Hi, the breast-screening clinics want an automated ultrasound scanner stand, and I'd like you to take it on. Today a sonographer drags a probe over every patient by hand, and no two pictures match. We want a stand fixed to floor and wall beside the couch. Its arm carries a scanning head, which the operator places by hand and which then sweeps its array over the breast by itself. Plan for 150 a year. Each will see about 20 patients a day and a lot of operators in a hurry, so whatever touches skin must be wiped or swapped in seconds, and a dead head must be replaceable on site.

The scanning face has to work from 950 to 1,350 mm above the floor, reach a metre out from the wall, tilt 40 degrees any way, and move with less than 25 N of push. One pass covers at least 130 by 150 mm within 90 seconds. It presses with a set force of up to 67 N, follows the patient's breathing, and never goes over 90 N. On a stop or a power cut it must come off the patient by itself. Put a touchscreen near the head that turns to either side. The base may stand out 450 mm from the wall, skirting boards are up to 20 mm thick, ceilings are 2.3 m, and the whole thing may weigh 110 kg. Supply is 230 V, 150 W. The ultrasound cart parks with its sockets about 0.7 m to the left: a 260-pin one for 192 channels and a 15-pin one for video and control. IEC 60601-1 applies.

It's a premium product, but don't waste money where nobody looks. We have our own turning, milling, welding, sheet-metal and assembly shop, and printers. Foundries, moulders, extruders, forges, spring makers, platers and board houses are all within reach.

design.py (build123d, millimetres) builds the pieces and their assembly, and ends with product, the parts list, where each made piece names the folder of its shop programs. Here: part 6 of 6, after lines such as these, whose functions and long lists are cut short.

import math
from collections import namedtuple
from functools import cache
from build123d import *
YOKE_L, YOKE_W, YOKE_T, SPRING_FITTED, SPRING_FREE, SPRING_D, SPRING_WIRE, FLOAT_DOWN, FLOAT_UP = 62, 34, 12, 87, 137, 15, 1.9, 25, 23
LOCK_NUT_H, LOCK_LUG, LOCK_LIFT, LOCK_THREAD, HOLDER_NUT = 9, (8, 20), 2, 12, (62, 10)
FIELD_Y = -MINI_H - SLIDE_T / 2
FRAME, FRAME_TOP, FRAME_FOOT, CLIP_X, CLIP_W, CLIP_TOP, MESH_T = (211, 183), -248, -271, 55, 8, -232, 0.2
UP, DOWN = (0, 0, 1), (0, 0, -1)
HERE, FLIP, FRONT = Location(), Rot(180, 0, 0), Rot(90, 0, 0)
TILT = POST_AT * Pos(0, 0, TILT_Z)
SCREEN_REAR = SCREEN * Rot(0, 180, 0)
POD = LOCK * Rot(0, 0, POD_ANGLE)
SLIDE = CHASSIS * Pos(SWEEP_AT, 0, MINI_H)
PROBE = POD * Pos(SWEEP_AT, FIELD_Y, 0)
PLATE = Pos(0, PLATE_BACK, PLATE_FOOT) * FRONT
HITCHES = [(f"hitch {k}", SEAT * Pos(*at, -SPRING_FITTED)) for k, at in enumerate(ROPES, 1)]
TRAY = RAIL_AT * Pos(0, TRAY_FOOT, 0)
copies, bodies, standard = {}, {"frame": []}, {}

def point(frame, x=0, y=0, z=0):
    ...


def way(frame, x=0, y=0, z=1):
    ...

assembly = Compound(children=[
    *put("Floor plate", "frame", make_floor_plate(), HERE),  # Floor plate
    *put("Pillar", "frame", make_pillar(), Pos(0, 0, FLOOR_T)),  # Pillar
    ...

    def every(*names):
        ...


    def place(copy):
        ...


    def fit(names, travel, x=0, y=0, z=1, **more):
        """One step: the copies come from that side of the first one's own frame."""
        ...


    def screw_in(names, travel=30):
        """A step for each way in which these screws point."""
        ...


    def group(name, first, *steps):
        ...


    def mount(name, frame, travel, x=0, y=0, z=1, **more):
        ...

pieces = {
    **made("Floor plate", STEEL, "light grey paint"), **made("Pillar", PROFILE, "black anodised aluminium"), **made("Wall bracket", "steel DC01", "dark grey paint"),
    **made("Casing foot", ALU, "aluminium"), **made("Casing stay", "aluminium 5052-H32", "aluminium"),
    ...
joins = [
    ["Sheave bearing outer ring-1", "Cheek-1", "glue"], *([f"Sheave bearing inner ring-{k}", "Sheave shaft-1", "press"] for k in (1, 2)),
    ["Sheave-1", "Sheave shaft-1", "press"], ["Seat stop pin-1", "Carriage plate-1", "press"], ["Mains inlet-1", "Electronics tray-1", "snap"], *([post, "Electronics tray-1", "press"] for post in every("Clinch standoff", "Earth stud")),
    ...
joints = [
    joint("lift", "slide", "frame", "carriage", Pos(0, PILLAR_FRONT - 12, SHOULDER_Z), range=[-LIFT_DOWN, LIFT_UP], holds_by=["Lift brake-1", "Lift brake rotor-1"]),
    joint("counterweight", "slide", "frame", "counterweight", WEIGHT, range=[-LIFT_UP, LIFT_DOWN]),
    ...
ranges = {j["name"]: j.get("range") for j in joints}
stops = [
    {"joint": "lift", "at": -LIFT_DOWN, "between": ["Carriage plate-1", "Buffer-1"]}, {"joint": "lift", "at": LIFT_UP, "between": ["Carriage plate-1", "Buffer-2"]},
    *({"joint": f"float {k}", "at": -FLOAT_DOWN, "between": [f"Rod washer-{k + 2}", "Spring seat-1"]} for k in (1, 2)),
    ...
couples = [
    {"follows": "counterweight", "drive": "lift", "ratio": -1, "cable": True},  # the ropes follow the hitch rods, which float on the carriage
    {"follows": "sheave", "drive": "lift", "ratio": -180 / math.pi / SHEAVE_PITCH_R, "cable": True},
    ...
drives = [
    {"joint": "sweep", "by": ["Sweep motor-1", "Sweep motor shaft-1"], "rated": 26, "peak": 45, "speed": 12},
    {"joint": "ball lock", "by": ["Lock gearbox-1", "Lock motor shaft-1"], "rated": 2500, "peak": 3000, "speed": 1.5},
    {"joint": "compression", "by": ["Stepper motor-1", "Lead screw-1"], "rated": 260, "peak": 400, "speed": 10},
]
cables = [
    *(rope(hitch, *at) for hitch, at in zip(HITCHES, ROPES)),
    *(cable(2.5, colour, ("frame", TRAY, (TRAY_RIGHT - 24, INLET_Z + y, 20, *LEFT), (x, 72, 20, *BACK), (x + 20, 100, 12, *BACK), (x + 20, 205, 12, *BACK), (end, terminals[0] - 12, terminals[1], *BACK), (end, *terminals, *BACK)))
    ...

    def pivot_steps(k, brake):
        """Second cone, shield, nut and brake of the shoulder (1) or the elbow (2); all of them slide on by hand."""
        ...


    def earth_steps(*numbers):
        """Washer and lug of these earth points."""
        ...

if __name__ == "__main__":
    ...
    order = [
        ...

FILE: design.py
        # With the posts screwed to the base, the collar is run up until cell and bearing have no play and the flexure lies flat, and only then clamped; 0.1 mm off is 0.8 N, which is tared.
        group("carriage", "Adjuster base-1", fit(every("Guide rod"), 20), *screw_in("Rod foot screw"), mount("stepper", HERE, 300, z=-1), *screw_in("Flexure post screw"),
              mount("seat", HERE, 250), fit(every("Rod washer")[:2], 10), *screw_in("Rod screw"),
              fit("Carriage plate-1", 30), *screw_in("Adjuster screw"), fit("Home sensor-1", 30), fit("Sensor nut-1", 20), fit("Seat stop pin-1", 30)),
        mount("carriage", PLATE, 60), *screw_in("Lift block screw"),
        *(group(f"stop {k}", f"Lift stop-{k}", fit(f"Buffer spacer-{k}", 20), fit(f"Buffer-{k}", 20)) for k in (1, 2)), *(mount(f"stop {k}", PLATE, 70) for k in (1, 2)), fit("Slot strip-1", 30), *screw_in("Lift stop screw", 70),
        group("electrics", "Electronics tray-1", fit("Power supply-1", 30), *screw_in("Supply screw"), fit("Mains inlet-1", 40), fit(every("Earth stud"), 20, z=-1), *earth_steps(1, 2, 3), *screw_in("Earth nut"),
              fit(every("Clinch standoff"), 15, z=-1), fit("Column board-1", 30), *screw_in(every("Board screw")[:4])),
        mount("electrics", TRAY, 40), *screw_in("Tray screw"), *earth_steps(4, 5, 6), *screw_in("Earth screw"),
        fit(every("Cable clip"), 15), *screw_in("Clip screw"), fit("Casing stay-1", 20), *screw_in("Stay screw"), fit("Chain bracket-1", 20), *screw_in("Chain bracket screw"),
        fit("Chain hanger-1", 20), *screw_in("Hanger screw"), *(fit(end, 20) for end in every("Chain end")), *screw_in("Chain screw"),
        # The first cones and all cups are pressed on the bench.
        *(group(name, link, fit(f"Stop pin-{k}", 30), fit(f"Wiper ring-{k}", 20), fit(f"Spindle-{k}", 130, z=-1), *screw_in(every("Spindle screw")[6 * k - 6:6 * k]), fit(f"Bearing cone-{2 * k - 1}", 90, z=-1), *more)
          for name, link, k, more in (("bracket", "Shoulder bracket-1", 1, [fit("Groove cover-1", 10, z=-1)]), ("outer", "Outer link-1", 2, [fit("Bar stop pin-1", 25, z=-1), fit(every("Lead grommet")[:2], 15)]))),
        group("inner", "Inner link-1", *(fit(cup, 90) for cup in every("Bearing cup"))),
        mount("bracket", PLATE, 40), *screw_in("Bracket screw"), mount("inner", HERE, 100), *pivot_steps(1, "Pivot brake"), fit("Brake guard-1", 70),
        group("sleeve", "Screen sleeve-1", fit("Screen bar-1", 20, z=-1), *screw_in("Bar screw"), fit("Sleeve bush-1", 30, z=-1), fit("Sleeve bush-2", 30, z=-1)),
        group("spin ring", "Spin ring-1", fit("Spin pin-1", 15)),
        group("clamp", "Clamp sleeve-1", fit("Lock disc spring-1", 20), fit("Lock disc spring-2", 20, z=-1)),
        group("joint", "Socket housing-1", fit("Socket-1", 90), fit("Ball-1", 180), mount("spin ring", HERE, 90)),
        group("lock", "Motor holder-1", fit(["Lock gearbox-1", "Lock motor-1", "Lock motor shaft-1"], 130, z=-1), *screw_in("Lock motor screw", 40), fit(every("Guide pin"), 20, z=-1),
              fit(["Thrust bearing seat-1", "Thrust bearing race-1"], 40), fit("Lock shaft-1", 60, z=-1), *screw_in("Lock set screw"), fit("Lock nut-1", 30, z=-1),
              fit(every("Lock spring"), 40, z=-1), mount("clamp", HERE, 30, z=-1), mount("sleeve", HERE, 130), mount("joint", HERE, 100, z=-1)),
        mount("outer", HERE, 100), *pivot_steps(2, "Elbow brake"),

        mount("lock", HERE, 70, z=-1), fit("Holder nut-1", 90), fit("Adapter grommet-1", 30), *screw_in("Holder set screw"), *screw_in("Drag screw"),
        group("post", "Screen post-1", fit("Post stop pin-1", 20, z=-1), fit("Friction washer-1", 15, z=-1)),
        mount("post", HERE, 20), fit("Disc spring-1", 10), *screw_in("Post screw"),
        group("screen back", "Screen back-1", fit(every("Display pad"), 10), fit("Screen grommet-1", 15)),
        group("screen", "Screen bezel-1", fit("Display-1", 30, z=-1), mount("screen back", SCREEN_REAR, 30), *screw_in("Screen screw"), fit("Screen clevis-1", 20, 0, 1, 0), *screw_in("Clevis screw")),
        mount("screen", TILT, 40, 0, -1, 0), fit(every("Tilt washer"), 40, *way(place("Tilt washer-1").inverse(), 0, 0, 1)),
        *screw_in("Tilt bolt", 50), *screw_in("Tilt nut"), fit("Tilt stop pin-1", 40),
        group("slide", "Slide-1", fit("Belt clamp-1", 15, z=-1), *screw_in("Belt clamp screw")),
        # The probe cable and the pod's lead are plugged onto their boards here, and hang out of the closed pod as tails with flat plugs.
        group("probe", "Left probe shell-1", fit("Array-1", 30, 1, 0, 0), fit("Probe grommet-1", 30, 1, 0, 0), fit("Multiplexer board-1", 30), *screw_in("Multiplexer screw")),
        group("frame", "Mesh frame-1", fit("Mesh-1", 10, z=-1)), group("skirt", "Skirt-1", fit(every("Skirt insert"), 10)), group("tray", "Pod tray-1", fit(every("Lane wall"), 30, 0, 1, 0)),
        group("shell", "Pod shell-1", fit(["Lock key-1", "Stop key-1"], 30), fit(["Lock key nut-1", "Stop key nut-1"], 30), fit("Lead grommet-3", 15), fit("Pod boot-1", 15)),
        group("pod", "Pod chassis-1", fit("Pod hub-1", 30, 0, 1, 0), *screw_in("Hub screw"), fit(every("Sweep rail"), 20), *screw_in("Sweep rail screw"), fit(every("Sweep block"), 180, -1, 0, 0),
              fit(every("Sweep stop"), 20), fit(["Sweep motor-1", "Sweep motor shaft-1"], 40, z=-1), *screw_in("Sweep motor screw"), fit("Drive pulley-1", 30), *screw_in("Pulley set screw"),
              fit(["Idler axle-1", "Idler-1"], 30), *screw_in("Idler nut"), {"put": ["Belt-1"], "in_place": "wound"}, mount("slide", SLIDE, 30), fit(every("Slide washer"), 10), *screw_in("Slide screw"),
              fit("Home sensor-2", 30), fit("Sensor nut-2", 20), *screw_in("Standoff"), fit("Pod board-1", 20), *screw_in(every("Board screw")[4:]),
              mount("tray", POD, 90, z=-1), *screw_in("Pod tray screw"), mount("shell", POD, 110), *screw_in("Shell screw"),
              {"put": ["@probe"], "path": [[30 * v for v in way(PROBE, -1, 0, 0)], [0, 0, -30]]}, fit("Right probe shell-1", 30, 1, 0, 0), *screw_in("Probe screw"), *screw_in("Tongue screw"),
              mount("skirt", POD, 130, z=-1), *screw_in("Skirt screw"), fit("Skirt window-1", 90, 0, -1, 0), fit(["Left handle-1", "Right handle-1"], 50, 0, -1, 0), *screw_in("Handle bolt", 60), *screw_in("Handle screw")),
        mount("pod", HERE, 45, z=-1), *screw_in("Stem screw"), mount("frame", HERE, 40, z=-1),
        # The pod's lead goes up to the junction. The probe cable's free end is drawn on through both links, hose, spindles and gland, and the cart's plug is closed round it last;
        # so pod and cable come off again as one spare, and nothing glued is opened.
        group("adapter lid", "Adapter lid-1", fit("Junction-1", 20, z=-1)), mount("adapter lid", HERE, 30),
        fit("Elbow lid-1", 20), fit("Shoulder lid-1", 20), fit("Hose lid-1", 80), fit("Hose-1", 30, z=-1),
        group("bracket lid", "Bracket lid-1", fit("Cable gland-1", 20), fit("Gland nut-1", 20)), mount("bracket lid", HERE, 50, z=-1), *screw_in("Lid set screw"), *screw_in("Lid screw"),
        # The parking screw is backed out and locked, the plates are chosen so that the load cell reads 12 N less than the counterweight pulls, and the column is closed.
        *(fit(plate, 15) for plate in every("Trim plate")), *screw_in("Trim screw"),
        fit("Left casing-1", 150, -1, 0, 0), fit("Right casing-1", 150, 1, 0, 0), *screw_in("Casing screw"), *screw_in("Shoulder screw"), fit("Cap-1", 170), *screw_in("Cap screw"),
        fit(["Probe plug-1", "Host plug-1"], 40), fit("Probe plug cover-1", 20), *screw_in("Plug screw"),
    ]

    product = {
        "name": "Automated breast ultrasound scanner stand",
        "yearly": 150,
        "pieces": pieces, "bodies": bodies, "joins": joins, "joints": joints, "stops": stops, "couples": couples, "drives": drives, "cables": cables, "order": order,
        "followers": [{"joint": "spin ring", "between": ["Spin pin-1", "Ball-1"], "pushed": True}],
        "springs": [{"copy": name, "from": [body, point(at)], "to": ["spring seat", point(at, z=SPRING_FITTED)]} for name, (body, at) in zip(every("Float spring"), HITCHES)],
        "tools": [{"on": "Mesh frame-1", "at": point(POD, 0, FIELD_Y, FRAME_FOOT), "payload_kg": 0}],  # it carries nothing but its own pod and screen
        "carries": [{"on": ["Mesh frame-1"], "newtons": 67, "way": list(UP)}],
        "stands": False, "mounted": ["Floor plate-1", *every("Wall bracket")],
        "show": [
            {"move": {"ball lock": LOCK_LIFT}, "seconds": 0.3},
            {"move": {"shoulder": 40, "elbow": -25, "lift": 60, "ball.turn": 45}, "seconds": 1.4},
            {"move": {"lift": -210, "ball.tilt": 15, "screen bar": 20, "screen tilt": 10, "sweep": ranges["sweep"][0]}, "seconds": 1.3},
            {"move": {"ball lock": 0}, "seconds": 0.2},
            {"move": {"compression": 50, "float 1": -15, "float 2": -15, "lift": -245}, "seconds": 0.6},
            {"move": {"sweep": ranges["sweep"][1]}, "seconds": 2, "steady": True},
            {"move": {"ball lock": LOCK_LIFT, "compression": 0, "float 1": 0, "float 2": 0, "lift": 150, "ball.tilt": 0, "shoulder": 10, "elbow": 0}, "seconds": 1.2},
        ],
        "spec": {"grams": 85000 + 12000, "volts": 230, "watts": 150},
    }
